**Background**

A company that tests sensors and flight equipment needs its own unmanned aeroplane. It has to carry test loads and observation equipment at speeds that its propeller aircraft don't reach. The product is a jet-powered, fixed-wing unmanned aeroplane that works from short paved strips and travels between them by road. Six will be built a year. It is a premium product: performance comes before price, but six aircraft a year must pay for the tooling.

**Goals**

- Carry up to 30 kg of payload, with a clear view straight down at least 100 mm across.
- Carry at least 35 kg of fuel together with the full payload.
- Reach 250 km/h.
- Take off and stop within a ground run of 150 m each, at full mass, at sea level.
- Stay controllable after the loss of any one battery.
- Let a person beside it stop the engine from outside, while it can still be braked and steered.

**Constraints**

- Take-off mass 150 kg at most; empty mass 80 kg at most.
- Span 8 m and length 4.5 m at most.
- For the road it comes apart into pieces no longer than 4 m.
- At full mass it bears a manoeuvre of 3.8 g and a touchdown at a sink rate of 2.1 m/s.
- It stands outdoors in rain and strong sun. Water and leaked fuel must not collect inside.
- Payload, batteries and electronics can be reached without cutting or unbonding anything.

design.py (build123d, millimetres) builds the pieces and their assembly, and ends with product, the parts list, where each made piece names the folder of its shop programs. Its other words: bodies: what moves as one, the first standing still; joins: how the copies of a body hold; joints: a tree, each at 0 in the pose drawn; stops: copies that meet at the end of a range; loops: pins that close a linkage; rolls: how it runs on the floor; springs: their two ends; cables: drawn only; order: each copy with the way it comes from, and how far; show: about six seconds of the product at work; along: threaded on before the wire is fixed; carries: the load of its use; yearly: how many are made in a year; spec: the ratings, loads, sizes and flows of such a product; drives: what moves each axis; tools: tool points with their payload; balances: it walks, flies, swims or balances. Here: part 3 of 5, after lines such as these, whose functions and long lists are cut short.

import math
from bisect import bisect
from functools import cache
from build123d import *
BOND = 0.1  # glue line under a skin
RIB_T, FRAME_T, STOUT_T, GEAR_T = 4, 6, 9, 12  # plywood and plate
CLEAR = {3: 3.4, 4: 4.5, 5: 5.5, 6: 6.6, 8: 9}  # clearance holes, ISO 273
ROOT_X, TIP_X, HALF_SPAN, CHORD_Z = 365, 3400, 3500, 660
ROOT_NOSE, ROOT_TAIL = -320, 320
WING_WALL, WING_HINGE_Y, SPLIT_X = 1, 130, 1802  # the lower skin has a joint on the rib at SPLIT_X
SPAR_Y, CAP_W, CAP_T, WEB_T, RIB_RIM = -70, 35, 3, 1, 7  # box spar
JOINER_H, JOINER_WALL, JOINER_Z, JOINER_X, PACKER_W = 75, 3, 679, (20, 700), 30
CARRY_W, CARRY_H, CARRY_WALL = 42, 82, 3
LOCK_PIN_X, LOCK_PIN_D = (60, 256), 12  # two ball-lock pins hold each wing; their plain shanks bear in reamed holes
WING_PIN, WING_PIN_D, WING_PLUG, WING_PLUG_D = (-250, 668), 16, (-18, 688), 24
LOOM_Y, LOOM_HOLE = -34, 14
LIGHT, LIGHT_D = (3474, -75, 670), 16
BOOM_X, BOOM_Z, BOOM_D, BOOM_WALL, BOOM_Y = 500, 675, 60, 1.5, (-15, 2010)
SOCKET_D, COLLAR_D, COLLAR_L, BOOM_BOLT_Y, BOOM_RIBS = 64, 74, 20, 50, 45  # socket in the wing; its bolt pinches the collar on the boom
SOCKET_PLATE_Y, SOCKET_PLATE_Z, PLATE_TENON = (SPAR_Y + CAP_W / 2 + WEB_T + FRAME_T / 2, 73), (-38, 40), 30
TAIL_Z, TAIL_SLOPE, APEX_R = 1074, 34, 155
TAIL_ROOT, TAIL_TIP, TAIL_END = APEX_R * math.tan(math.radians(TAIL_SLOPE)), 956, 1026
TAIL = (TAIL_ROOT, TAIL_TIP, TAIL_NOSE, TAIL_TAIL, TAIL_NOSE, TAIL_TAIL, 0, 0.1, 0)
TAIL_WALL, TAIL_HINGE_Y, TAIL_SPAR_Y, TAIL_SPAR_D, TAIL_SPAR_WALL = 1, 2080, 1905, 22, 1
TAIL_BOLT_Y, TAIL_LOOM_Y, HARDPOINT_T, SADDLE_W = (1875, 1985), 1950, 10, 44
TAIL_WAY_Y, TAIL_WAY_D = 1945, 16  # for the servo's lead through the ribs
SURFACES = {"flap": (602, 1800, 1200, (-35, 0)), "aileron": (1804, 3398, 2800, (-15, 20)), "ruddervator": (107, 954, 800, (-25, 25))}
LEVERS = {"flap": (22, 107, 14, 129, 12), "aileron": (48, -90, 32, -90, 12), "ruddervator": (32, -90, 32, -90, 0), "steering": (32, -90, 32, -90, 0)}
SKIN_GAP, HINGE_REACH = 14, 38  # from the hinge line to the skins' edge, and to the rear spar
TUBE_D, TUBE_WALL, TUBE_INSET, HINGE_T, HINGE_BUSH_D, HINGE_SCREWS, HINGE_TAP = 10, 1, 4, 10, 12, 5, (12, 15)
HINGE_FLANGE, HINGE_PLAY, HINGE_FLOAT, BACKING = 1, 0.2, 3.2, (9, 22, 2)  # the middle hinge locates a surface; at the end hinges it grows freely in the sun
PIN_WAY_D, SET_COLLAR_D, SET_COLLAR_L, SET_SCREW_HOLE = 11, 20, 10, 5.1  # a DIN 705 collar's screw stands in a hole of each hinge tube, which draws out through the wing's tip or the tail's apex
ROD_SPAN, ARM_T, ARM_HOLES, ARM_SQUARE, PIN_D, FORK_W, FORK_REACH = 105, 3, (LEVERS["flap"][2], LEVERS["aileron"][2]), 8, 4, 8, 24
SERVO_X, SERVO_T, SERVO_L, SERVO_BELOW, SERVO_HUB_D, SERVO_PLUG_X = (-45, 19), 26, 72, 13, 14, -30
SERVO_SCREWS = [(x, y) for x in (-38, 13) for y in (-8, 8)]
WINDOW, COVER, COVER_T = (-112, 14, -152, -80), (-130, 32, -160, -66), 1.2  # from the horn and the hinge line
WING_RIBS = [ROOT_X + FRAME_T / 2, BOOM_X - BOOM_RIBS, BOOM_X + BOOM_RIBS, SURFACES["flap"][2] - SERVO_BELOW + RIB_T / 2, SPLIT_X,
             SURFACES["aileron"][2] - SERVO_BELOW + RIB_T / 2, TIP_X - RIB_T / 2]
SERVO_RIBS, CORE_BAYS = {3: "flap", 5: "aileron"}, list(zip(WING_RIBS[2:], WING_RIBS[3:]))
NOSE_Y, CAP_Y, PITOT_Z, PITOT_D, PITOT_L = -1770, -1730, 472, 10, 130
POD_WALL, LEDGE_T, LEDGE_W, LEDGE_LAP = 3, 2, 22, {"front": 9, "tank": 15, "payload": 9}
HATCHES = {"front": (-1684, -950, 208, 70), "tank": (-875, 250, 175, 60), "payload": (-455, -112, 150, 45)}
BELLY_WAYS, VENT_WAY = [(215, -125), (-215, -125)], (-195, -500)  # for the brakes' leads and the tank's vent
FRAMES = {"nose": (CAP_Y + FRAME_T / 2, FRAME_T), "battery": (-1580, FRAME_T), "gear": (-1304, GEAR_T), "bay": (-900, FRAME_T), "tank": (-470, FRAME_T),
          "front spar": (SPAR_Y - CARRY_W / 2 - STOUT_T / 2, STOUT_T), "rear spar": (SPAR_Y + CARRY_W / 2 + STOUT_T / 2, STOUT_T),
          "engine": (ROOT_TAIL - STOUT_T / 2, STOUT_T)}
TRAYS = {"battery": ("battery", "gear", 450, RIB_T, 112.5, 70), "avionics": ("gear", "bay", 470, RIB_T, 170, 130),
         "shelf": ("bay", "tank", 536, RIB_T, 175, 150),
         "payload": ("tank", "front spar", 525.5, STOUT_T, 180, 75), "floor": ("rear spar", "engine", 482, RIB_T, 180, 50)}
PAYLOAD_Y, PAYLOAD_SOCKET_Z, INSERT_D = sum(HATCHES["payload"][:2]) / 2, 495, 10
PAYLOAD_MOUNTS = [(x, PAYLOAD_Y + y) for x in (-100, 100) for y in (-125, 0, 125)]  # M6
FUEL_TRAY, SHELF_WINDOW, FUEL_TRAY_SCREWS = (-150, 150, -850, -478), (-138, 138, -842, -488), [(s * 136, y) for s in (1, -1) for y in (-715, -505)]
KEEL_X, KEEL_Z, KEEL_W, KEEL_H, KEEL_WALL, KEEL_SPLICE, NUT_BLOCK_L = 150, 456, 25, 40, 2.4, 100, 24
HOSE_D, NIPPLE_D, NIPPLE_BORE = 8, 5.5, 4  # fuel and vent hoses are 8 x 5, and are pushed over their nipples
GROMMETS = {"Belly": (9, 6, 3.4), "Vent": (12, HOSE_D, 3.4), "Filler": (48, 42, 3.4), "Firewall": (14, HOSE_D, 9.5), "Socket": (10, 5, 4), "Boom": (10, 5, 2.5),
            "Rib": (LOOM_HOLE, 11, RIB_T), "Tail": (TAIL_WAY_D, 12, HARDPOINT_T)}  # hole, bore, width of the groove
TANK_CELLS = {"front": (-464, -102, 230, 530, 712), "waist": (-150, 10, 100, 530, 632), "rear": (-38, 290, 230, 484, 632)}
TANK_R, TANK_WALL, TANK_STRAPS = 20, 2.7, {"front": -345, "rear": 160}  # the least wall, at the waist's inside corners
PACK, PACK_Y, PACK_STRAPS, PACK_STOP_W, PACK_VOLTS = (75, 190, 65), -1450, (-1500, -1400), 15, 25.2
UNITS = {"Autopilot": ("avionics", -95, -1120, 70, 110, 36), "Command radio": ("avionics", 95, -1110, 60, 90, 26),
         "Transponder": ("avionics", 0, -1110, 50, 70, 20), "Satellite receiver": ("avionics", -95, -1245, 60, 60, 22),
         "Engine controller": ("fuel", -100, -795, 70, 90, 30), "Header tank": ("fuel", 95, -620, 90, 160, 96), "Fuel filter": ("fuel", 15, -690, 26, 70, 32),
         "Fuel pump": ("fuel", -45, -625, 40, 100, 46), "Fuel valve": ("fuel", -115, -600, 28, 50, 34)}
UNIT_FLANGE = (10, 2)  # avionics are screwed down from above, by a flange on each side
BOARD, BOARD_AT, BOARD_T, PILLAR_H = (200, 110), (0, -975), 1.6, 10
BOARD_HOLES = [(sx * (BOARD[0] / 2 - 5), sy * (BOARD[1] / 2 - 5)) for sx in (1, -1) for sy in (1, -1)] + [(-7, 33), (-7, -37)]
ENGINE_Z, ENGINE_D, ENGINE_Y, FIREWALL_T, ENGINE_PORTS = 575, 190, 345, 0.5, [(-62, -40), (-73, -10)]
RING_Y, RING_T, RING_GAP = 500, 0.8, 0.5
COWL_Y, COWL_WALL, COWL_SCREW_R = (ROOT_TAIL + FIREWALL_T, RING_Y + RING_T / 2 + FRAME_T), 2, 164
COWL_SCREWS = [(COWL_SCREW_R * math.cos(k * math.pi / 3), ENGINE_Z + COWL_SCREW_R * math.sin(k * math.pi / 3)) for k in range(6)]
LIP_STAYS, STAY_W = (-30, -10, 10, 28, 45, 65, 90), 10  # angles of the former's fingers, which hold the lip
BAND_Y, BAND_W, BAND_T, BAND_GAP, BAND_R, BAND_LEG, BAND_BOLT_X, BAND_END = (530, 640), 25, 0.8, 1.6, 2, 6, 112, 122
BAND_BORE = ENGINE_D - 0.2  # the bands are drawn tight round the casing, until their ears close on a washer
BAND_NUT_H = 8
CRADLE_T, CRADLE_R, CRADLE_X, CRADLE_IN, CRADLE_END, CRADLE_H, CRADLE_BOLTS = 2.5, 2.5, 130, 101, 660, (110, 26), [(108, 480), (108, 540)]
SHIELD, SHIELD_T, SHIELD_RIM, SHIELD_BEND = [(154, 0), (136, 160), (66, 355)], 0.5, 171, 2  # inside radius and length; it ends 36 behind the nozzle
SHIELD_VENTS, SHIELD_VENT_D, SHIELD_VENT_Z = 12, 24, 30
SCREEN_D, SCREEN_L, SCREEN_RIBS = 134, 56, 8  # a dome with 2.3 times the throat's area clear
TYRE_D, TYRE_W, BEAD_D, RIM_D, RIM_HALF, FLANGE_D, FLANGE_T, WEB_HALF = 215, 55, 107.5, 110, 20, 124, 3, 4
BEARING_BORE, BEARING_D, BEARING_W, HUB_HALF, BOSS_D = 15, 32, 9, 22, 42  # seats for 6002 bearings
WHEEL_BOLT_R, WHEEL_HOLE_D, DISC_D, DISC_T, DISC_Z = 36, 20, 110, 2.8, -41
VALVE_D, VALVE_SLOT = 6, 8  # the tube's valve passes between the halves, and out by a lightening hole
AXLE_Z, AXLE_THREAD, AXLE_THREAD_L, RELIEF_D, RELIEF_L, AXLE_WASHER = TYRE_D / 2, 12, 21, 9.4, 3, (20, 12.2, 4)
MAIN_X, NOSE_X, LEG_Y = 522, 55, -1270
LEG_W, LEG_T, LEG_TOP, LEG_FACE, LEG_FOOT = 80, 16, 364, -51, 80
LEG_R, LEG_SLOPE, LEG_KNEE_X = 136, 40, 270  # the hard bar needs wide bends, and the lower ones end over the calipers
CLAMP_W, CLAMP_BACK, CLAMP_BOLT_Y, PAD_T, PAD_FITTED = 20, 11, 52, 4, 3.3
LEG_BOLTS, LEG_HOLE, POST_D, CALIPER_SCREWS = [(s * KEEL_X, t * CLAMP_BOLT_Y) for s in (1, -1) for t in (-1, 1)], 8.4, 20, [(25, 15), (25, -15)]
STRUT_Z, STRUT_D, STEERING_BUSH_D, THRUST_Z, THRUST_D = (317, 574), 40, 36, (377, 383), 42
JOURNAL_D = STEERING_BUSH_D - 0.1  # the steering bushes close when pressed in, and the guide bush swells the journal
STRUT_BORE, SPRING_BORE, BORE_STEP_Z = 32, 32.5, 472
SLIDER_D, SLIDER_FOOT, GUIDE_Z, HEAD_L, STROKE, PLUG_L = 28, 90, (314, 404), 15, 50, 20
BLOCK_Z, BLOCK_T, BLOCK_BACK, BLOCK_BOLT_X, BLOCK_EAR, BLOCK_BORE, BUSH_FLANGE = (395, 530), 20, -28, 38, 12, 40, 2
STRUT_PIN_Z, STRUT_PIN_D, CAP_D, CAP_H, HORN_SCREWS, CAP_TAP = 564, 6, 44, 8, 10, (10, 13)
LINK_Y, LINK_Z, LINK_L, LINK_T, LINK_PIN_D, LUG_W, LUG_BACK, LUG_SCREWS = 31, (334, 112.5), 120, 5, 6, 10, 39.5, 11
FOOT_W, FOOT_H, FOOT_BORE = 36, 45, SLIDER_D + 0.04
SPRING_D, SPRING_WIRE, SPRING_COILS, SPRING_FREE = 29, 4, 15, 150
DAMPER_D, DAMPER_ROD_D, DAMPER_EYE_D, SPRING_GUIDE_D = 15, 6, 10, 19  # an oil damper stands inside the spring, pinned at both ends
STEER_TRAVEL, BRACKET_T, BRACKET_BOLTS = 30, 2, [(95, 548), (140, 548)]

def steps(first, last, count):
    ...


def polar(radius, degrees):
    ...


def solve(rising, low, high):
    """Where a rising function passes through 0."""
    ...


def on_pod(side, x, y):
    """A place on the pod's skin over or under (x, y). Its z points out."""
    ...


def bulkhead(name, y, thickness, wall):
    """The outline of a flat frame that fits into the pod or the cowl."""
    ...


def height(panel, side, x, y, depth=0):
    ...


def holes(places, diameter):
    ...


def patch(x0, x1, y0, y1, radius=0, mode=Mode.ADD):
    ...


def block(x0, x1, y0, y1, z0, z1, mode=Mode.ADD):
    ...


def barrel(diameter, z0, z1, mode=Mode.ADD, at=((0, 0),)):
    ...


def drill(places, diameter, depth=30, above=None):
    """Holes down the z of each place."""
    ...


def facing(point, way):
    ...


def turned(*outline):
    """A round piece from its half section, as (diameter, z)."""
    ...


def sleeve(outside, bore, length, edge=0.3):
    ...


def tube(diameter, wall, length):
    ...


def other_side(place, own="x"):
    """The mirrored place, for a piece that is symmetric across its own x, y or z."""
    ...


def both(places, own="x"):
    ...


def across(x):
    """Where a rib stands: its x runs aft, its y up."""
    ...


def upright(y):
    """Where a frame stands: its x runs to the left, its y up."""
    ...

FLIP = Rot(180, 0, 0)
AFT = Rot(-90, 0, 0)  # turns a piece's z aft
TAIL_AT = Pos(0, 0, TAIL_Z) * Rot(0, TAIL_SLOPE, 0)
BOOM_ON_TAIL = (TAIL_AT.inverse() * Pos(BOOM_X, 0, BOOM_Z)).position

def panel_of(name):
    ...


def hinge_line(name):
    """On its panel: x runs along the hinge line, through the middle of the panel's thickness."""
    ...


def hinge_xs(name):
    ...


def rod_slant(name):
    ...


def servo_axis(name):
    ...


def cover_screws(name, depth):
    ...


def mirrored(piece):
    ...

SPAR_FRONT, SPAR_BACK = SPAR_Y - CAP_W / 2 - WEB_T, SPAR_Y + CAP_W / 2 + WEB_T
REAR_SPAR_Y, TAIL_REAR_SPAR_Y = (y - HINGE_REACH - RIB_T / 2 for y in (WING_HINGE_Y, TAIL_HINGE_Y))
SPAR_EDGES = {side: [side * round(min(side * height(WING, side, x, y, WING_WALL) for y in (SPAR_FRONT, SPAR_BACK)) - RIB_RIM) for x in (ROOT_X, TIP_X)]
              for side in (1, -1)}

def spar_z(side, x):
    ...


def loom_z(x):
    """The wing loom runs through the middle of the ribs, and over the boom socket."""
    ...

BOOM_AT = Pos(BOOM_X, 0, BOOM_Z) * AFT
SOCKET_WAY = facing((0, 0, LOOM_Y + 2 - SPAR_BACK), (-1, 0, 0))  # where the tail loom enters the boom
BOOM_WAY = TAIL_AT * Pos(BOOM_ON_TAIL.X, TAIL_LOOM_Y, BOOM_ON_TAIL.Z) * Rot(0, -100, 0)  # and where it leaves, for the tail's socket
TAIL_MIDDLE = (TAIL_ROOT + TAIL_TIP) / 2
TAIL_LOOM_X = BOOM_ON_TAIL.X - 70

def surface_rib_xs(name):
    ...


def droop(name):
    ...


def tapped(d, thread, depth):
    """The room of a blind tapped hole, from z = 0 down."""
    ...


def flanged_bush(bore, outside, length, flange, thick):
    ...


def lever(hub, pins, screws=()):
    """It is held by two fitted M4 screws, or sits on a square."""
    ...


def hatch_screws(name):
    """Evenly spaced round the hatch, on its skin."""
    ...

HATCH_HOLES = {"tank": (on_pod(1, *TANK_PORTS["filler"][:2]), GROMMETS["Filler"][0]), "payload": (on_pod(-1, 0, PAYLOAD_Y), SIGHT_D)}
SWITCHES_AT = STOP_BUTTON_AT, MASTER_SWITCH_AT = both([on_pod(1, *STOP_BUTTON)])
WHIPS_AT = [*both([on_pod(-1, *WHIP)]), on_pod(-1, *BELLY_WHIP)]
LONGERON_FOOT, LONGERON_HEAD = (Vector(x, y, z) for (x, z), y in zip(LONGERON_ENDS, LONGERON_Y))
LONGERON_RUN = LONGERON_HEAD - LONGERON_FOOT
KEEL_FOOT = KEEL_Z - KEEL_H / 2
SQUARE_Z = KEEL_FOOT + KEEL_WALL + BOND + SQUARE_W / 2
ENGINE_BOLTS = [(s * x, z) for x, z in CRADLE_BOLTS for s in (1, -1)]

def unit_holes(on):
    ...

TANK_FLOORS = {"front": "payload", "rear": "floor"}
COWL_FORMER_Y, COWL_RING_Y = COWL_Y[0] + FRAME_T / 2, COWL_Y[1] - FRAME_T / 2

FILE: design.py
def make_cowl_former():
    """It lies on the firewall. The cowl slides onto it, and its fingers hold the lip."""
    with BuildPart() as part:
        with BuildSketch():
            add(bulkhead("pod", ROOT_TAIL, 1, POD_WALL))
            patch(-150, 150, 380, 430)
            for angle in {a for stay in LIP_STAYS for a in (stay, 180 - stay)}:
                with Locations(Pos(0, ENGINE_Z) * Rot(0, 0, angle)):
                    patch(100, 350, -STAY_W / 2, STAY_W / 2)
            add(bulkhead("cowl", COWL_FORMER_Y, FRAME_T, COWL_WALL), mode=Mode.INTERSECT)
            patch(-222, 222, 432, 690, 95, Mode.SUBTRACT)
        extrude(amount=FRAME_T / 2, both=True)
    return part.part


def make_cowl_ring():
    """The cowl's rear flange, which also keeps the shield's heat from it."""
    with BuildPart() as part:
        with BuildSketch():
            add(bulkhead("cowl", COWL_RING_Y, FRAME_T, COWL_WALL))
            holes([(0, ENGINE_Z)], 2 * SHIELD[0][0])
            holes(COWL_SCREWS, CLEAR[4])
        extrude(amount=FRAME_T / 2, both=True)
    return part.part


def make_shield_ring():
    """The wall between intake and hot end. It is slid over the cradles, and tacked to them."""
    web = cradle_web()
    foot = web[1][1] + (web[2][1] - web[1][1]) * (RING_Y - RING_T - web[1][0]) / (web[2][0] - web[1][0])
    with BuildPart() as part:
        with BuildSketch():
            add(bulkhead("cowl", RING_Y, RING_T, COWL_WALL + 1))
            holes([(0, ENGINE_Z)], ENGINE_D + 2 * RING_GAP)
            holes(COWL_SCREWS, CLEAR[4])
            for s in (1, -1):
                patch(s * (CRADLE_X - CRADLE_T - BOND), s * (CRADLE_X + BOND), foot, RAIL_Z, mode=Mode.SUBTRACT)
                patch(s * (CRADLE_IN - BOND), s * (CRADLE_X + BOND), RAIL_Z - CRADLE_T - BOND, RAIL_Z + BOND, mode=Mode.SUBTRACT)
                patch(s * (CRADLE_X - CRADLE_T - CRADLE_R), s * CRADLE_X, RAIL_Z - CRADLE_T - CRADLE_R, RAIL_Z, mode=Mode.SUBTRACT)
        extrude(amount=RING_T / 2, both=True)
    return part.part


def shield_inside():
    """In the half section, from the tail to the rim."""
    (r0, _), middle, tail = SHIELD
    bend = SHIELD_BEND + SHIELD_T
    knee = [(r0 + bend + x, bend + z) for x, z in (polar(bend, a) for a in (180, 225, 270))]
    return [Edge.make_three_point_arc(tail, middle, knee[0]), Edge.make_three_point_arc(*knee), Edge.make_line(knee[-1], (SHIELD_RIM, 0))]


def shield_vents():
    wall = shield_inside()[0]
    at = wall @ solve(lambda t: SHIELD_VENT_Z - (wall @ t).Y, 0, 1)
    return [facing((*polar(at.X, a), SHIELD_VENT_Z), (*polar(1, a), 0)) for a in steps(15, 375, SHIELD_VENTS + 1)[:-1]]


SHIELD_SCREWS = [Pos(x, z - ENGINE_Z, SHIELD_T) for x, z in COWL_SCREWS]


def make_heat_shield():
    inside = shield_inside()
    outside = [[edge @ t + (edge % t).cross(Vector(0, 0, -SHIELD_T)) for t in (0, 0.5, 1)] for edge in inside]
    outside[1][0] = outside[0][2]
    with BuildPart() as part:
        with BuildSketch(Plane.XZ):
            with BuildLine():
                add(inside)
                for points in outside[:2]:
                    ThreePointArc(*points)
                Polyline(outside[1][2], outside[2][2], inside[2] @ 1)
                Line(inside[0] @ 0, outside[0][0])
            make_face()
        revolve(axis=Axis.Z)
        drill(shield_vents(), SHIELD_VENT_D, 5)
        drill(SHIELD_SCREWS, CLEAR[4], 2)
    return part.part


def band_knee(turn):
    """The centre of the bend at a band's ear, if the band leaves the casing at this angle."""
    return Vector(polar(BAND_BORE / 2 + BAND_T + BAND_R, turn)) + Vector(polar(BAND_LEG, turn - 90))


BAND_TURN = solve(lambda turn: band_knee(turn).Y - BAND_GAP / 2 - BAND_T - BAND_R, 0, 45)


def make_engine_band():
    radius, low, knee = BAND_BORE / 2, BAND_GAP / 2, band_knee(BAND_TURN)
    with BuildPart() as part:
        with BuildSketch(Plane.XZ):
            with BuildLine():
                for r, z in ((radius, low), (radius + BAND_T, low + BAND_T)):
                    foot = knee - Vector(polar(knee.Y - z, BAND_TURN))
                    RadiusArc((0, r), polar(r, BAND_TURN), r)
                    Line(polar(r, BAND_TURN), foot)
                    RadiusArc(foot, (knee.X, z), z - knee.Y)
                    Line((knee.X, z), (BAND_END, z))
                Line((BAND_END, low), (BAND_END, low + BAND_T))
                mirror(about=Plane.YZ)
            make_face()
        extrude(amount=BAND_W / 2, both=True)
        barrel(CLEAR[6], 0, 5, Mode.SUBTRACT, [(BAND_BOLT_X, 0), (-BAND_BOLT_X, 0)])
    return part.part


RAIL_Z = ENGINE_Z - BAND_GAP / 2 - BAND_T
CRADLE_Y = COWL_Y[0]
CRADLE_FOOT_Z, CRADLE_RAIL_Y, CRADLE_FOOT_IN = (RAIL_Z - CRADLE_H[0], RAIL_Z - 14), CRADLE_Y + 14, 94


@cache
def make_cradle_left():
    """A beam with a rail on top for the bands, and a foot in front for the firewall."""
    out, bend = CRADLE_R + CRADLE_T, CRADLE_R
    with BuildPart() as part:
        with BuildSketch(Plane.YZ.offset(CRADLE_X - CRADLE_T)):
            Polygon(*cradle_web(), align=None)
            holes(CRADLE_HOLES, CRADLE_HOLE_D)
        extrude(amount=CRADLE_T)
        with BuildSketch(Plane.XZ.offset(-CRADLE_RAIL_Y)):
            angle_section((CRADLE_X - out, RAIL_Z - out), bend, out, CRADLE_IN, 1)
        extrude(amount=CRADLE_RAIL_Y - CRADLE_END)
        with BuildSketch(Plane.XY.offset(CRADLE_FOOT_Z[0])):
            angle_section((CRADLE_X - out, CRADLE_Y + out), bend, out, CRADLE_FOOT_IN, -1)
        extrude(amount=CRADLE_FOOT_Z[1] - CRADLE_FOOT_Z[0])
        drill([Pos(BAND_BOLT_X, y, RAIL_Z) for y in BAND_Y], CLEAR[6], 5)
        drill([facing((x, CRADLE_Y, z), (0, 1, 0)) for x, z in CRADLE_BOLTS], CLEAR[8], 5)
    return part.part


CRADLE_HOLES, CRADLE_HOLE_D = [(385, 520), (455, 527)], 36


def cradle_web():
    front, top = CRADLE_Y + CRADLE_R + CRADLE_T, RAIL_Z - CRADLE_R - CRADLE_T
    return [(front, CRADLE_FOOT_Z[0]), (front + 30, CRADLE_FOOT_Z[0]), (CRADLE_END, RAIL_Z - CRADLE_H[1]), (CRADLE_END, top), (CRADLE_RAIL_Y, top),
            (CRADLE_RAIL_Y, top - 4), (front + 4, CRADLE_FOOT_Z[1]), (front, CRADLE_FOOT_Z[1])]


def angle_section(centre, inner, outer, end, way):
    """A quarter bend about centre, and the flange that runs from it to x = end."""
    x, y = centre
    with BuildSketch(mode=Mode.PRIVATE) as section:
        with Locations(centre):
            Circle(outer)
            Circle(inner, mode=Mode.SUBTRACT)
        patch(x, x + outer, y, y + way * outer, mode=Mode.INTERSECT)
        patch(end, x, y + way * inner, y + way * outer)
    add(section.sketch)


def make_cradle_right():
    return mirrored(make_cradle_left())


def make_turbojet():
    """The outside of a bought engine, along z from its starter's tip. Its inside stays undrawn."""
    with BuildPart() as part:
        add(turned((104, 85), (104, 62), (112, 48), (128, 40), (132, 43), (118, 56), (118, 70), (160, 78), (182, 100), (186, 135), (ENGINE_D, 135),
                   (ENGINE_D, 335), (176, 358), (134, 372), (140, 372), (140, 378), (126, 378),
                   (102, 480), (99, 480), (122, 376), (122, 345), (20.1, 345), (20.1, 110), (104, 110)))
        add(turned((0, 0), (18, 3), (34, 16), (38, 30), (38, 62), (0, 62)))  # starter
        add(turned((0, 372), (62, 372), (50, 420), (12, 468), (0, 470)))  # tail cone
        front, rear = (y - ENGINE_Y + s * (BAND_W / 2 + 0.3) for y, s in zip(BAND_Y, (1, -1)))
        add(tube(ENGINE_D + 4, 4, rear - front).moved(Pos(0, 0, front)))  # a belt between the bands takes the thrust
        for z, reach in ((57, 56), (382, 61)):
            with Locations((0, 0, z)):
                with PolarLocations(reach / 2, 3, 90):
                    Box(reach, 2.5, 9)
        for at, diameter in zip(ENGINE_PORTS, (9, NIPPLE_D)):  # plug and fuel nipple
            barrel(diameter, 62, 90, at=[at])
    return part.part


def make_intake_screen():
    """Its wire frame, which grips the bell mouth; the mesh over it, 75% open, stays undrawn"""
    rim, radius = 38, SCREEN_D / 2
    with BuildPart() as dome:
        with BuildSketch(Plane.XZ):
            with Locations((0, rim)):
                Ellipse(radius, SCREEN_L)
                Ellipse(radius - 1, SCREEN_L - 1, mode=Mode.SUBTRACT)
            patch(0, SCREEN_D, -SCREEN_L, rim, mode=Mode.INTERSECT)
        revolve(axis=Axis.Z)
    with BuildPart() as part:
        with PolarLocations(0, SCREEN_RIBS // 2, 20, 180):
            Box(SCREEN_D + 2, 2, 4 * SCREEN_L)
        barrel(12, -SCREEN_L, 0)
        for z in (0, 19):
            barrel(SCREEN_D + 2, z, z + 1.5)
        add(dome.part, mode=Mode.INTERSECT)
        add(turned((SCREEN_D - 2, rim), (SCREEN_D, rim), (SCREEN_D, rim + 8), (SCREEN_D - 2, rim + 8)))
    return part.part


def make_turbojet_rotor():
    with BuildPart() as part:
        add(turned((0, 66), (14, 66), (30, 82), (44, 109.5), (20, 109.5), (20, 345.5), (70, 345.5), (70, 364), (0, 364)))
        for z, radius, reach, count, high, twist in ((96, 31, 38, 7, 22, 35), (355, 46, 27, 17, 14, -40)):
            with Locations((0, 0, z)):
                with PolarLocations(radius, count):
                    Box(reach, 1.5, high, rotation=(twist, 0, 0))
    return part.part


# Wheels: z runs outward along the axle from the middle of the wheel
WHEEL_BOLTS = [polar(WHEEL_BOLT_R, a) for a in (90, 210, 330)]
WHEEL_HOLES = [polar(WHEEL_BOLT_R, a) for a in (30, 150, 270)]
DISH_D = RIM_D - 8


def make_wheel_half():
    seat, top = BEARING_D - 0.02, RIM_HALF + FLANGE_T
    with BuildPart() as part:
        add(turned((28, 0), (RIM_D - 1, 0), (RIM_D, 0.5), (RIM_D, RIM_HALF), (FLANGE_D, RIM_HALF), (FLANGE_D, top - 0.5), (FLANGE_D - 1, top),
                   (BOSS_D + 6, top), (BOSS_D + 6, HUB_HALF), (seat + 1, HUB_HALF),
                   (seat, HUB_HALF - 0.5), (seat, HUB_HALF - BEARING_W), (28, HUB_HALF - BEARING_W)))
        with BuildSketch(Plane.XY.offset(WEB_HALF)):
            Circle(DISH_D / 2)
            holes([(0, 0)], BOSS_D)
        extrude(amount=top, mode=Mode.SUBTRACT)
        barrel(CLEAR[5], 0, top, Mode.SUBTRACT, WHEEL_BOLTS)
        barrel(WHEEL_HOLE_D, 0, top, Mode.SUBTRACT, WHEEL_HOLES)
        block(-VALVE_SLOT / 2, VALVE_SLOT / 2, -RIM_D, -WHEEL_BOLT_R, 0, VALVE_SLOT / 2, Mode.SUBTRACT)
    return part.part


def make_tyre():
    crown, widest = TYRE_D / 2, TYRE_D / 2 - TYRE_W / 2
    with BuildPart() as part:
        with BuildSketch(Plane.XZ):
            with BuildLine():
                Polyline((FLANGE_D / 2 + 0.5, RIM_HALF), (BEAD_D / 2, RIM_HALF), (BEAD_D / 2, -RIM_HALF), (FLANGE_D / 2 + 0.5, -RIM_HALF))
                ThreePointArc((widest, TYRE_W / 2), (crown, 0), (widest, -TYRE_W / 2))
                for s in (1, -1):
                    TangentArc((widest, s * TYRE_W / 2), (FLANGE_D / 2 + 0.5, s * RIM_HALF), tangent=(-1, 0))
            make_face()
            holes([(widest + x, z) for x, z in (polar(TYRE_W / 2, a) for a in (-36, -12, 12, 36))], 2.4)  # tread grooves
        revolve(axis=Axis.Z)
        with BuildLine(Plane.YZ) as stem:
            FilletPolyline((-BEAD_D / 2 - 2, 0), (-WHEEL_BOLT_R, 0), (-WHEEL_BOLT_R, RIM_HALF), radius=VALVE_D)
        with BuildSketch(Plane.XZ.offset(BEAD_D / 2 + 2)) as valve:
            Circle(VALVE_D / 2)
        sweep(valve.sketch, stem.wire())
    return part.part


def bearing_ring(bore, outside):
    return sleeve(outside, bore, BEARING_W)


SPACER_D, SPACER_BORE, SEAT_D = 19.5, BEARING_BORE + 0.2, BEARING_BORE - 0.02


def threaded_end(shoulder, way):
    """An axle's end, from its shoulder outward: relief, M12 and lead-in."""
    tip = shoulder + way * AXLE_THREAD_L
    return [(SEAT_D, shoulder - way * 0.5), (SEAT_D - 1, shoulder), (RELIEF_D, shoulder), (RELIEF_D, shoulder + way * RELIEF_L),
            (AXLE_THREAD, shoulder + way * RELIEF_L), (AXLE_THREAD, tip - way * 1.2), (AXLE_THREAD - 2.4, tip), (0, tip)]


MAIN_AXLE_ENDS = LEG_FACE - LEG_T + 0.3, HUB_HALF - 0.3  # each seat runs through its leg or bearing, and the relief lies under a washer
NOSE_AXLE_END = NOSE_X + MAIN_AXLE_ENDS[1]


def make_main_axle():
    collar = [(SEAT_D, LEG_FACE), (28, LEG_FACE), (28, LEG_FACE + 4), (SPACER_D, LEG_FACE + 8), (SPACER_D, -HUB_HALF), (SEAT_D, -HUB_HALF)]
    return turned(*threaded_end(MAIN_AXLE_ENDS[0], -1)[::-1], *collar, *threaded_end(MAIN_AXLE_ENDS[1], 1))


def make_nose_axle():
    return turned(*threaded_end(-NOSE_AXLE_END, -1)[::-1], *threaded_end(NOSE_AXLE_END, 1))


def make_bearing_spacer():
    return sleeve(SPACER_D, SPACER_BORE, 2 * (HUB_HALF - BEARING_W))


def make_axle_spacer():
    return sleeve(SPACER_D, SPACER_BORE, NOSE_X - HUB_HALF - FOOT_W / 2)


def make_axle_washer():
    return sleeve(*AXLE_WASHER)


def make_brake_disc():
    with BuildPart() as part:
        with BuildSketch():
            Circle(DISC_D / 2)
            holes([(0, 0)], 50)
            holes(WHEEL_BOLTS, CLEAR[5])
            holes([polar(WHEEL_BOLT_R - 1, a) for a in range(0, 360, 30) if a % 120 != 90], 10)
        extrude(amount=DISC_T / 2, both=True)
    return part.part


def make_disc_post():
    return sleeve(10, CLEAR[5], -WEB_HALF - DISC_Z - DISC_T)


def make_brake_caliper():
    """Bought; its x points forward from the axle."""
    back = LEG_FACE - LEG_T
    with BuildPart() as part:
        with BuildSketch(Plane.XY.offset(back - 6)):
            patch(43, 76, -24, 24, 8)
        extrude(amount=DISC_Z + DISC_T + 5 - back + 6)
        block(17, 50, -22, 22, back - 6, back)
        with Locations(facing((88, 0, back + 9), (1, 0, 0))):
            Cylinder(13, 32)  # its motor
        barrel(DISC_D + 3, DISC_Z - 0.3, DISC_Z + DISC_T + 0.3, Mode.SUBTRACT)
        barrel(CLEAR[5], back - 7, back, Mode.SUBTRACT, CALIPER_SCREWS)
    return part.part


LEG_X = MAIN_X + LEG_FACE - LEG_T / 2
LEG_HALF = [(LEG_X, LEG_FOOT), (LEG_X, LEG_TOP - LEG_T / 2 - (LEG_X - LEG_KNEE_X) * math.tan(math.radians(LEG_SLOPE))), (LEG_KNEE_X, LEG_TOP - LEG_T / 2)]
LEG_PATH = [*LEG_HALF, *((-x, z) for x, z in LEG_HALF[::-1])]


def leg_holes():
    """Place and diameter: in each foot the axle and the caliper's M5."""
    feet = lambda y, z: both([facing((LEG_X + LEG_T / 2, -y, AXLE_Z + z), (1, 0, 0))])
    return [*((place, BEARING_BORE) for place in feet(0, 0)), *((place, 5) for spot in CALIPER_SCREWS for place in feet(*spot))]


def make_main_leg():
    with BuildPart() as part:
        with BuildLine(Plane.XZ) as path:
            FilletPolyline(*LEG_PATH, radius=LEG_R)
        with BuildSketch(Plane.XY.offset(LEG_FOOT)) as section:
            with Locations((LEG_X, 0)):
                Rectangle(LEG_T, LEG_W)
        sweep(section.sketch, path.wire())
        for place, diameter in leg_holes():
            drill([place], diameter, LEG_T + 1, 1)
    return part.part


CLAMP_Z, CLAMP_H = LEG_TOP - LEG_T / 2, LEG_T / 2 + PAD_FITTED + CLAMP_BACK
CLAMP_HOLES = [facing((s * CLAMP_BOLT_Y, CLAMP_H, 0), (0, 1, 0)) for s in (1, -1)]


def make_leg_clamp():
    """Half of a clamp: its x runs across the leg, and its y away from it."""
    end = CLAMP_BOLT_Y + POST_D / 2
    with BuildPart() as part:
        with BuildSketch() as plan:
            patch(-end, end, 0, CLAMP_H)
            patch(-LEG_W / 2 - 0.3, LEG_W / 2 + 0.3, -CLAMP_H, CLAMP_H - CLAMP_BACK, 1.5, Mode.SUBTRACT)
            fillet(plan.vertices().group_by(Axis.Y)[-1], 2)
        extrude(amount=CLAMP_W / 2, both=True)
        drill(CLAMP_HOLES, LEG_HOLE)
    return part.part


def make_leg_pad():
    with BuildPart() as part:
        with BuildSketch():
            RectangleRounded(CLAMP_W, LEG_W - 4, 2)
        extrude(amount=PAD_T)
    return part.part


def make_gear_post():
    return sleeve(POST_D, LEG_HOLE, KEEL_FOOT - CLAMP_Z - CLAMP_H)


# Nose leg: z is the height over the floor, y runs aft from the leg's axis
LUG_SCREW_Z = LINK_Z[0] - LUG_SCREWS, LINK_Z[0] + LUG_SCREWS
SPRING_Z = GUIDE_Z[1] + HEAD_L, STRUT_Z[1] - PLUG_L
STRUT_PIN_AT = facing((0, 0, STRUT_PIN_Z), (0, 1, 0))


def make_nose_strut():
    z0, z1 = STRUT_Z
    with BuildPart() as part:
        add(turned((STRUT_BORE + 1, z0), (STRUT_D, z0), (STRUT_D, THRUST_Z[0]), (THRUST_D, THRUST_Z[0]), (THRUST_D, THRUST_Z[1]), (JOURNAL_D, THRUST_Z[1]),
                   (JOURNAL_D, z1 - 0.5), (JOURNAL_D - 1, z1),
                   (SPRING_BORE, z1), (SPRING_BORE, BORE_STEP_Z + 1), (STRUT_BORE, BORE_STEP_Z), (STRUT_BORE, z0 + 0.5)))
        drill([facing((0, STRUT_D / 2, z), (0, 1, 0)) for z in LUG_SCREW_Z], 4, 6)  # M4
        drill([STRUT_PIN_AT], STRUT_PIN_D)
    return part.part


def make_guide_bush():
    z0, z1 = GUIDE_Z
    bore, seat = SLIDER_D + 0.1, STRUT_BORE + 0.06
    with BuildPart() as part:
        add(turned((bore + 1, z0), (STRUT_D, z0), (STRUT_D, STRUT_Z[0]), (seat, STRUT_Z[0]), (seat, z1 - 0.5), (seat - 1, z1), (bore, z1), (bore, z0 + 0.5)))
        drill([facing((0, STRUT_D / 2, z), (0, 1, 0)) for z in LUG_SCREW_Z], 4.1, 8)  # it is pressed in, and the lug's screws lock it
    return part.part


AXLE_HOLE_AT = facing((0, 0, AXLE_Z), (1, 0, 0))


SLIDER_TOP, DAMPER_FOOT = SPRING_Z[1] - STROKE, GUIDE_Z[1] - 1
DAMPER_PIN_AT = facing((0, 0, GUIDE_Z[1] + HEAD_L / 2), (0, 1, 0))


def make_nose_slider():
    head, bore = STRUT_BORE - 0.15, DAMPER_D + 0.2
    with BuildPart() as part:
        add(turned((0, SLIDER_FOOT), (SLIDER_D - 1.6, SLIDER_FOOT), (SLIDER_D, SLIDER_FOOT + 0.8), (SLIDER_D, GUIDE_Z[1]), (head, GUIDE_Z[1]),
                   (head, SPRING_Z[0]), (SPRING_GUIDE_D, SPRING_Z[0]), (SPRING_GUIDE_D, SLIDER_TOP - 0.5), (SPRING_GUIDE_D - 1, SLIDER_TOP),
                   (bore, SLIDER_TOP), (bore, DAMPER_FOOT - 1), (0, DAMPER_FOOT - 1 - 0.3 * bore)))
        drill([AXLE_HOLE_AT], BEARING_BORE)
        drill([DAMPER_PIN_AT], STRUT_PIN_D - 0.02)
    return part.part


def make_damper_body():
    with BuildPart() as part:
        add(turned((0, DAMPER_FOOT), (DAMPER_D, DAMPER_FOOT), (DAMPER_D, SLIDER_TOP - 1), (DAMPER_ROD_D + 0.06, SLIDER_TOP - 1),
                   (DAMPER_ROD_D + 0.06, SPRING_Z[0]), (0, SPRING_Z[0])))
        drill([DAMPER_PIN_AT], STRUT_PIN_D + 0.04)
    return part.part


EYE_TOP = STRUT_PIN_Z + 6

def make_damper_rod():
    with BuildPart() as part:
        barrel(DAMPER_ROD_D, SPRING_Z[0] + STROKE + 1, SPRING_Z[1])
        barrel(DAMPER_EYE_D, SPRING_Z[1], EYE_TOP)
        drill([STRUT_PIN_AT], STRUT_PIN_D + 0.04)
    return part.part


def make_nose_spring():
    return tube(SPRING_D, SPRING_WIRE, SPRING_Z[1] - SPRING_Z[0])


CAP_TOP = STRUT_Z[1] + CAP_H


def make_strut_cap():
    plug, eye = SPRING_BORE - 0.06, DAMPER_EYE_D + 0.2
    with BuildPart() as part:
        add(turned((0, EYE_TOP + 1 + 0.3 * eye), (eye, EYE_TOP + 1), (eye, SPRING_Z[1]), (plug - 1, SPRING_Z[1]), (plug, SPRING_Z[1] + 0.5), (plug, STRUT_Z[1]),
                   (CAP_D, STRUT_Z[1]), (CAP_D, CAP_TOP - 0.5), (CAP_D - 1, CAP_TOP), (0, CAP_TOP)))
        drill([STRUT_PIN_AT], STRUT_PIN_D)
        for x in (HORN_SCREWS, -HORN_SCREWS):
            add(tapped(4, *CAP_TAP).moved(Pos(x, 0, CAP_TOP)), mode=Mode.SUBTRACT)
    return part.part


COLLAR_Z = BLOCK_Z[1] + BLOCK_T / 2 + BUSH_FLANGE + 0.2


def make_strut_collar():
    with BuildPart() as part:
        add(sleeve(CAP_D, JOURNAL_D + 0.06, STRUT_Z[1] - COLLAR_Z).moved(Pos(0, 0, COLLAR_Z)))
        drill([STRUT_PIN_AT], STRUT_PIN_D - 0.02)
    return part.part


def make_steering_horn():
    return lever(32, ARM_HOLES[1:], [(0, HORN_SCREWS), (0, -HORN_SCREWS)])


def make_steering_bush():
    return flanged_bush(STEERING_BUSH_D + 0.1, BLOCK_BORE + 0.08, BLOCK_T, 46, BUSH_FLANGE)


def make_steering_block():
    boss = BLOCK_BORE / 2 + 6
    with BuildPart() as part:
        with BuildSketch() as plan:
            Circle(boss)
            patch(-boss, boss, BLOCK_BACK, 0)
            patch(-BLOCK_BOLT_X - 10, BLOCK_BOLT_X + 10, BLOCK_BACK, BLOCK_BACK + BLOCK_EAR)
            fillet([v for v in plan.vertices() if abs(abs(v.X) - boss) < 0.01 and abs(v.Y - BLOCK_BACK - BLOCK_EAR) < 0.01], 6)
            holes([(0, 0)], BLOCK_BORE)
        extrude(amount=BLOCK_T / 2, both=True)
        drill([facing((s * BLOCK_BOLT_X, BLOCK_BACK, 0), (0, 1, 0)) for s in (1, -1)], CLEAR[6])
    return part.part


def make_link_lug():
    with BuildPart() as part:
        with BuildSketch():
            patch(-LUG_W / 2, LUG_W / 2, 0, LUG_BACK)
            holes([(0, 0)], STRUT_D)
        extrude(amount=LUG_SCREWS + 5, both=True)
        drill([facing((0, LINK_Y, 0), (1, 0, 0))], LINK_PIN_D)
        drill([facing((0, LUG_BACK, z), (0, 1, 0)) for z in (-LUG_SCREWS, LUG_SCREWS)], CLEAR[4])
    return part.part


EAR_W = LUG_W + 2 * LINK_T + 0.4


def make_axle_block():
    with BuildPart() as part:
        with BuildSketch() as plan:
            RectangleRounded(FOOT_W, FOOT_W, 1)
            patch(-EAR_W / 2, EAR_W / 2, 0, LUG_BACK)
            fillet([v for v in plan.vertices() if abs(abs(v.X) - EAR_W / 2) < 0.01 and abs(v.Y - FOOT_W / 2) < 0.01], 6.5)
            holes([(0, 0)], FOOT_BORE)
        extrude(amount=FOOT_H / 2, both=True)
        middle = SLIDER_FOOT + FOOT_H / 2
        drill([facing((0, 0, AXLE_Z - middle), (1, 0, 0))], BEARING_BORE)
        drill([facing((0, LINK_Y, LINK_Z[1] - middle), (1, 0, 0))], LINK_PIN_D)
    return part.part


def make_torque_link():
    with BuildPart() as part:
        with BuildSketch():
            with Locations((LINK_L / 2, 0)):
                SlotCenterToCenter(LINK_L, 14)
            holes([(0, 0), (LINK_L, 0)], LINK_PIN_D)
        extrude(amount=LINK_T / 2, both=True)
    return part.part


def make_knee_spacer():
    return sleeve(12, LINK_PIN_D + 0.1, LUG_W)


STEER_Z = CAP_TOP + ARM_T / 2
BRACKET_X, BRACKET_Z, BRACKET_END = (ROD_SPAN - 25, ROD_SPAN + 50), (538, STEER_Z - SERVO_BELOW), 20
BRACKET_HOLES = [((ROD_SPAN, 0), SERVO_HUB_D + 2), *(((ROD_SPAN - x, y), CLEAR[4]) for x, y in SERVO_SCREWS)]


def make_steering_bracket():
    top = BRACKET_Z[1] + BRACKET_T
    with BuildPart() as part:
        with BuildSketch(Plane.YZ.offset(BRACKET_X[0])) as section:
            patch(BLOCK_BACK, BRACKET_END, BRACKET_Z[1], top)
            patch(BLOCK_BACK, BLOCK_BACK + BRACKET_T, BRACKET_Z[0], top)
            for corner, radius in (((BLOCK_BACK, top), 2 * BRACKET_T), ((BLOCK_BACK + BRACKET_T, BRACKET_Z[1]), BRACKET_T)):
                fillet(section.vertices().sort_by_distance(corner)[0], radius)
        extrude(amount=BRACKET_X[1] - BRACKET_X[0])
        for (x, y), diameter in BRACKET_HOLES:
            drill([Pos(x, y, top)], diameter, 5)
        drill([facing((x, BLOCK_BACK, z), (0, 1, 0)) for x, z in BRACKET_BOLTS], CLEAR[4], 5)
    return part.part


# Standard parts
def screw(outline, socket, depth):
    with BuildPart() as part:
        add(turned(*outline))
        with BuildSketch(Plane.XY.offset(outline[-1][1])):
            RegularPolygon(socket / 2, 6, major_radius=False)
        extrude(amount=-depth, mode=Mode.SUBTRACT)
    return part.part


def shank(d, length):
    return [(0, -length), (0.8 * d, -length), (d, 0.1 * d - length), (d, 0)]


@cache
def cap_screw(d, length):
    """ISO 4762"""
    head, socket = {3: (5.5, 2.5), 4: (7, 3), 5: (8.5, 4), 6: (10, 5), 8: (13, 6)}[d]
    return screw([*shank(d, length), (head, 0), (head, 0.9 * d), (0.9 * head, d), (0, d)], socket, 0.55 * d)


@cache
def button_screw(length):
    """ISO 7380, M4"""
    return screw([*shank(4, length), (7.6, 0), (7.6, 0.33), (6.9, 0.9), (5.4, 1.7), (3.4, 2.2), (0, 2.2)], 2.5, 1.3)


def set_screw():
    """ISO 4026, M5 x 8"""
    return screw([(0, -8), (3.8, -8), (5, -7.4), (5, 0), (0, 0)], 2.5, 2)


@cache
def nut(d, flats, high, collar=0):
    with BuildPart() as part:
        with BuildSketch():
            RegularPolygon(flats / 2, 6, major_radius=False)
        extrude(amount=high)
        add(turned((0, 0), (flats, 0), (1.2 * flats, 0.06 * flats), (1.2 * flats, high), (0, high)), mode=Mode.INTERSECT)
        if collar:
            barrel(0.9 * flats, high, collar)
        barrel(d, 0, high + collar, Mode.SUBTRACT)
    return part.part


def lock_nut(d):
    """ISO 10511"""
    return nut(d, *{4: (7, 3.2, 5), 5: (8, 4.7, 6.2), 6: (10, 5.2, 7), 8: (13, 6.8, 9.2), 12: (18, 10.8, 14.4)}[d])


def band_nut():
    """ISO 7042, M6: all metal, for the engine's heat"""
    return nut(6, 10, 5.7, BAND_NUT_H)


WASHERS = {4: (4.3, 12, 1), 6: (6.4, 12, 1.6), 8: (8.4, 16, 1.6)}


@cache
def washer(d):
    """ISO 7089; in M4 the large ISO 7093"""
    bore, outside, thick = WASHERS[d]
    return tube(outside, (outside - bore) / 2, thick)


def grommet(name):
    """A push-in grommet: a collar over its groove, and a barb under it."""
    hole, bore, groove = GROMMETS[name]
    z = groove / 2
    return turned((hole, z), (hole + 3, z), (hole + 3, z + 0.8), (hole + 1, z + 1.5), (bore, z + 1.5), (bore, -z - 2), (hole - 1, -z - 2), (hole + 1.5, -z),
                  (hole, -z))


def dowel(d, length):
    """ISO 2338"""
    return turned((0, 0), (0.8 * d, 0), (d, 0.1 * d), (d, length - 0.1 * d), (0.8 * d, length), (0, length))


@cache
def make_nut_plate(foot=(15, 9), d=4):
    """A bonded, self-locking anchor nut; it lies under z = 0."""
    with BuildPart() as part:
        with BuildSketch():
            SlotOverall(*foot)
        extrude(amount=-1)
        barrel(d + 3, -1.25 * d, 0)
        barrel(d, -1.25 * d, 0, Mode.SUBTRACT)
    return part.part


# Where every copy stands. Pairs are listed left first.
HOME = Location()
HINGES = {name: (TAIL_AT if name == "ruddervator" else HOME) * hinge_line(name) for name in SURFACES}
BLADES = {name: HINGES[name] * Rot(-droop(name), 0, 0) for name in SURFACES}
LEG_AT = Pos(0, LEG_Y, 0)
# Each drive: a place on its hinge line, with x from the servo to the hinge
DRIVES = {**{name: HINGES[name] * across(row[2]) for name, row in SURFACES.items()}, "steering": LEG_AT * Pos(0, 0, STEER_Z) * Rot(0, 0, 180)}
AXES = [*(f"{side} {name}" for side in ("left", "right") for name in SURFACES), "steering"]


def linkage(name):
    place, (horn_r, horn_angle, arm_r, angle, _) = DRIVES[name], LEVERS[name]
    shaft, slant = place * Pos(*servo_axis(name), 0), Rot(0, 0, rod_slant(name))
    servo, arm = shaft * Pos(0, 0, -SERVO_BELOW), shaft * Rot(0, 0, angle)
    forks = [shaft * Pos(*polar(arm_r, angle), 0) * slant, place * Pos(*polar(horn_r, horn_angle), 0) * slant * Rot(0, 0, 180)]
    plate = BRACKET_T if name == "steering" else RIB_T
    return {"Servo": [servo], "Servo output": [servo * Rot(0, 0, angle)], "Servo arm": [arm],
            "Servo screw": [servo * Pos(x, y, plate) for x, y in SERVO_SCREWS],
            "Arm washer": [arm * Pos(0, 0, ARM_T / 2)], "Arm screw": [arm * Pos(0, 0, ARM_T / 2 + WASHERS[4][2])], "Fork": forks,
            "Pushrod": [forks[0] * facing((ROD_SPAN / 2 - 35, 0, 0), (-1, 0, 0))],
            "Rod nut": [fork * facing((FORK_REACH, 0, 0), (1, 0, 0)) for fork in forks], "Fork pin": [fork * Pos(0, 0, FORK_W / 2) for fork in forks],
            "Fork clip": [fork * Pos(0, 0, -FORK_W / 2 - 0.72) for fork in forks]}


AT, LINKAGES = {}, [linkage(name) for name in DRIVES]
for piece in LINKAGES[0]:
    AT[piece] = both([place for one in LINKAGES[:3] for place in one[piece]], "y") + LINKAGES[3][piece]

for name, (first, last, horn_x, *_) in SURFACES.items():
    title, panel_at = name.capitalize(), TAIL_AT if name == "ruddervator" else HOME
    AT[f"{title} skin A"] = [BLADES[name], other_side(BLADES[name] * Rot(0, 180, 0))]
    AT[f"{title} skin B"] = [BLADES[name] * Rot(0, 180, 0), other_side(BLADES[name])]
    AT[f"{title} tube"] = both([HINGES[name] * across(first + TUBE_INSET) * Rot(0, 0, LEVERS[name][1] + 180)], "y")
    AT[f"{title} horn"] = both([HINGES[name] * across(horn_x)], "z")
    AT[f"{title} inner rib"], AT[f"{title} outer rib"], AT[f"{title} middle rib"] = (both([BLADES[name] * across(x)], "z") for x in surface_rib_xs(name))
    AT[f"{title} core"] = both([BLADES[name]], "z")
    AT[f"{title} cover left"], AT[f"{title} cover right"] = ([place] for place in both([panel_at]))
AT["Ruddervator rib"] = both([BLADES["ruddervator"] * across(x) for x in surface_rib_xs("ruddervator")], "z")
AT["Set collar"] = both([HINGES[name] * across(row[2] - ARM_T / 2 - SET_COLLAR_L) * Rot(0, 0, LEVERS[name][1] + 180) for name, row in SURFACES.items()], "y")
AT["Collar screw"] = [place * facing((SET_COLLAR_D / 2, 0, SET_COLLAR_L / 2), (1, 0, 0)) for place in AT["Set collar"]]
BRACKETS = [HINGES[name] * across(x) for name in SURFACES for x in hinge_xs(name)]
AT["Hinge bracket"] = both(BRACKETS, "z")
AT["Hinge bush"] = both([place * (HOME if k % 3 == 2 else FLIP) * Pos(0, 0, -HINGE_T / 2) for k, place in enumerate(BRACKETS)])
AT["Hinge backing"] = both([place * Pos(-HINGE_REACH - RIB_T, 0, 0) * Rot(0, -90, 0) for place in BRACKETS])
AT["Hinge screw"] = [place * Pos(0, y, BACKING[2]) for place in AT["Hinge backing"] for y in (-HINGE_SCREWS, HINGE_SCREWS)]
AT["Cover screw"], AT["Cover nut"] = (both([AT[f"{name.capitalize()} cover left"][0] * place for name in SURFACES
                                            for place in cover_screws(name, depth(panel_of(name)[1]))])
                                      for depth in (lambda wall: -BOND - COVER_T - 0.02, lambda wall: wall + BOND / 2))

CAP_SLOPES = {side: -math.degrees(math.atan((SPAR_EDGES[side][1] - SPAR_EDGES[side][0]) / (TIP_X - ROOT_X))) for side in (1, -1)}
AT["Spar cap"] = both([Pos(ROOT_X + 0.5, SPAR_Y, spar_z(side, ROOT_X + 0.5) - side * CAP_T / 2) * Rot(0, CAP_SLOPES[side], 0) for side in (1, -1)], "y")
AT["Spar web"] = both([upright(y) for y in (SPAR_FRONT + WEB_T / 2, SPAR_BACK - WEB_T / 2)], "z")
AT["Wing joiner"] = both([Pos(0, SPAR_Y, JOINER_Z)], "y")
AT["Upper packer"] = AT["Lower packer"] = both([Pos(0, SPAR_Y, 0)], "y")
for k, x in enumerate(WING_RIBS):
    square = HINGES[SERVO_RIBS[k]] * across(x) * Pos(-WING_HINGE_Y, -(HINGES[SERVO_RIBS[k]] * Pos(x, 0, 0)).position.Z, 0) if k in SERVO_RIBS else across(x)  # a servo's rib stands square to its hinge
    AT[f"Wing rib {k + 1}"] = both([square], "z")
AT["Inner rear spar"] = AT["Outer rear spar"] = both([upright(REAR_SPAR_Y)], "z")
AT["Wing pin"] = both([across(ROOT_X - 16) * Pos(*WING_PIN, 0)])
AT["Wing plug"], AT["Wing socket"] = (both([across(ROOT_X) * Pos(*WING_PLUG, 0) * turn]) for turn in (HOME, FLIP))
AT["Tip light"] = both([facing(LIGHT, (1, 0, 0))])
AT["Boom socket"] = both([BOOM_AT * Pos(0, 0, SPAR_BACK)], "y")
AT["Socket plate"] = both([upright(y) * Pos(BOOM_X, BOOM_Z, 0) for y in SOCKET_PLATE_Y])
AT["Boom"], AT["Boom cap"] = (both([BOOM_AT * Pos(0, 0, y)]) for y in BOOM_Y)
AT["Socket grommet"] = both([AT["Boom socket"][0] * SOCKET_WAY * Pos(0, 0, (SOCKET_D + BOOM_D - 2) / 4 - 0.4)])
AT["Rib grommet"] = both([across(x) * Pos(y, z, 0) for x, y, z in ((WING_RIBS[1], LOOM_Y + 2, BOOM_Z), *((x, LOOM_Y, loom_z(x)) for x in WING_RIBS[1:3]))])
AT["Boom plug"], AT["Boom receptacle"] = ([place * turn for place in AT["Boom"]] for turn in (HOME, FLIP))
AT["Boom grommet"] = both([BOOM_WAY * Pos(0, 0, (BOOM_D - BOOM_WALL) / 2 - 0.4)])
AT["Boom bolt"] = both([facing((BOOM_X - COLLAR_D / 2, BOOM_BOLT_Y, BOOM_Z), (-1, 0, 0))])
LOCK_PIN_GRIPS = CARRY_W, CARRY_W + 2 * STOUT_T
AT["Inner lock pin"], AT["Outer lock pin"] = (both([facing((x, SPAR_Y + grip / 2, JOINER_Z), (0, 1, 0))]) for x, grip in zip(LOCK_PIN_X, LOCK_PIN_GRIPS))

TAIL_RIBS = [TAIL_ROOT + RIB_T / 2, 380, TAIL_TIP - RIB_T / 2]
AT["Tail"] = both([TAIL_AT])
AT["Upper tail skin"] = both([TAIL_AT * Pos(TAIL_MIDDLE, 0, 0)])
AT["Tail spar"] = both([TAIL_AT * across(TAIL_ROOT) * Pos(TAIL_SPAR_Y, 0, 0)])
AT["Tail rear spar"] = both([TAIL_AT * upright(TAIL_REAR_SPAR_Y)], "z")
AT["Tail rib"] = both([TAIL_AT * across(x) for x in TAIL_RIBS], "z")
AT["Tail servo rib"] = both([TAIL_AT * across(SURFACES["ruddervator"][2] - SERVO_BELOW + RIB_T / 2)], "z")
AT["Tail hardpoint"] = both([TAIL_AT * across(BOOM_ON_TAIL.X)], "z")
AT["Tail grommet"] = both([TAIL_AT * across(BOOM_ON_TAIL.X) * Pos(TAIL_WAY_Y, 0, 0)])
AT["Tail saddle"] = both([TAIL_AT * Pos(BOOM_ON_TAIL.X, 0, 0)])
AT["Tail tip"] = both([TAIL_AT], "z")
AT["Tail bolt"] = both([TAIL_AT * Pos(BOOM_ON_TAIL.X, y, BOOM_ON_TAIL.Z - BOOM_D / 2) * FLIP for y in TAIL_BOLT_Y])
AT["Tail receptacle"] = both([TAIL_AT * Pos(TAIL_LOOM_X, TAIL_LOOM_Y, height(TAIL, -1, TAIL_LOOM_X, TAIL_LOOM_Y))])
AT["Crush tube"] = [place * FLIP for place in AT["Tail bolt"]]
APEX_AT = Pos(0, 0, TAIL_Z - APEX_R / math.cos(math.radians(TAIL_SLOPE)))

FRAME_AT = {name: upright(y) for name, (y, _) in FRAMES.items()}
TRAY_AT = {name: Pos(0, 0, row[2]) for name, row in TRAYS.items()}
TRAY_TOP = {name: row[2] + row[3] / 2 for name, row in TRAYS.items()}
TRAY_TOP["fuel"] = TRAY_TOP["shelf"] + RIB_T
AT["Longeron"] = both([facing(LONGERON_FOOT, LONGERON_RUN)])
AT["Keel beam"], AT["Lower longeron"] = ([Pos(s * KEEL_X, 0, z) * Rot(0, 0, 90) for s in (1, -1)] for z in (KEEL_Z, SQUARE_Z))
AT["Nut block"] = [Pos(x, y, KEEL_Z) * Rot(0, 0, 90) for x, y in LEG_BOLTS]
AT["Payload insert"] = [Pos(x, y, TRAY_TOP["payload"] - STOUT_T) for x, y in PAYLOAD_MOUNTS]
PAYLOAD_SOCKET_AT = facing((0, FRAMES["tank"][0] + FRAME_T / 2, PAYLOAD_SOCKET_Z), (0, -1, 0))
PANE_AT, PITOT_AT = HATCH_HOLES["payload"][0] * Pos(0, 0, -POD_WALL - 3 * BOND) * FLIP, upright(NOSE_Y) * Pos(0, PITOT_Z, 0)
AT["Button nut"] = [place * Pos(0, 0, -POD_WALL - 3 * BOND) * FLIP for place in SWITCHES_AT]
AT["Root rib"] = both([across(ROOT_X - STOUT_T / 2)], "z")
AT["Hatch screw"] = [place for name in HATCHES for place in hatch_screws(name)]
AT["Hatch nut"] = [place * Pos(0, 0, -POD_WALL - LEDGE_T - 2.4 * BOND) for place in AT["Hatch screw"]]
AT["Aerial nut"] = [place * Pos(0, 0, -POD_WALL - BOND) * FLIP for place in WHIPS_AT]
AT["Belly grommet"], AT["Vent grommet"] = ([on_pod(-1, *spot) * Pos(0, 0, -POD_WALL / 2) for spot in spots] for spots in (BELLY_WAYS, [VENT_WAY]))
AT["Filler grommet"] = [Pos(HATCH_HOLES["tank"][0].position) * Pos(0, 0, -POD_WALL / 2)]
AT["Battery"] = [Pos(x * PACK[0], PACK_Y, TRAY_TOP["battery"]) for x in (-1, 1, 0)]
AT["Battery stop"] = [Pos(0, PACK_Y + s * (PACK[1] + PACK_STOP_W + 0.4) / 2, TRAY_TOP["battery"] + STOUT_T / 2) for s in (1, -1)]
AT["Battery strap"] = [upright(y) * Pos(0, TRAY_TOP["battery"] + (PACK[2] - RIB_T) / 2, 0) for y in PACK_STRAPS]
STRAP_AT = {cell: upright(y) * Pos(0, (sum(TANK_CELLS[cell][3:]) - TRAYS[TANK_FLOORS[cell]][3]) / 2, 0) for cell, y in TANK_STRAPS.items()}
UNIT_AT = {name: Pos(x, y, TRAY_TOP[on]) for name, (on, x, y, *_) in UNITS.items()}
AT["Equipment screw"] = [Pos(x, y, TRAY_TOP["shelf"]) * FLIP for x, y in unit_holes("fuel")]
TRAY_SEATS = [(Pos(x, y, TRAY_TOP[on]), grip) for on, spots, grip in (("avionics", unit_holes("avionics"), UNIT_FLANGE[1]), ("shelf", FUEL_TRAY_SCREWS, RIB_T))
              for x, y in spots]
AT["Tray screw"], AT["Tray nut"] = [seat * Pos(0, 0, grip) for seat, grip in TRAY_SEATS], [seat * Pos(0, 0, -RIB_T) * Rot(0, 0, 90) for seat, _ in TRAY_SEATS]
BOARD_PLACE = Pos(*BOARD_AT, TRAY_TOP["avionics"] + PILLAR_H)
AT["Board pillar"] = [BOARD_PLACE * Pos(x, y, -PILLAR_H) for x, y in BOARD_HOLES]
AT["Board screw"], AT["Pillar screw"] = [BOARD_PLACE * Pos(x, y, BOARD_T) for x, y in BOARD_HOLES], [place * Pos(0, 0, -RIB_T) * FLIP
    for place in AT["Board pillar"]]


def along_y(spots, y, way):
    return [facing((x, y, z), (0, way, 0)) for x, z in spots]


ENGINE_AT, FRAME_FRONT = Pos(0, ENGINE_Y, ENGINE_Z) * AFT, ROOT_TAIL - STOUT_T
AT["Engine band"] = [Pos(0, y, ENGINE_Z) * turn for turn in (FLIP, HOME) for y in BAND_Y]
AT["Band bolt"], AT["Band washer"], AT["Band nut"] = ([Pos(s * BAND_BOLT_X, y, z) * turn for s in (1, -1) for y in BAND_Y]
                                                      for z, turn in ((2 * ENGINE_Z - RAIL_Z, HOME), (RAIL_Z + BAND_T, HOME), (RAIL_Z - CRADLE_T, FLIP)))
AT["Cradle bolt"], AT["Cradle washer"], AT["Cradle nut"] = along_y(ENGINE_BOLTS, CRADLE_Y + CRADLE_T, 1), along_y(ENGINE_BOLTS, FRAME_FRONT,
    -1), along_y(ENGINE_BOLTS, FRAME_FRONT - 1.6, -1)
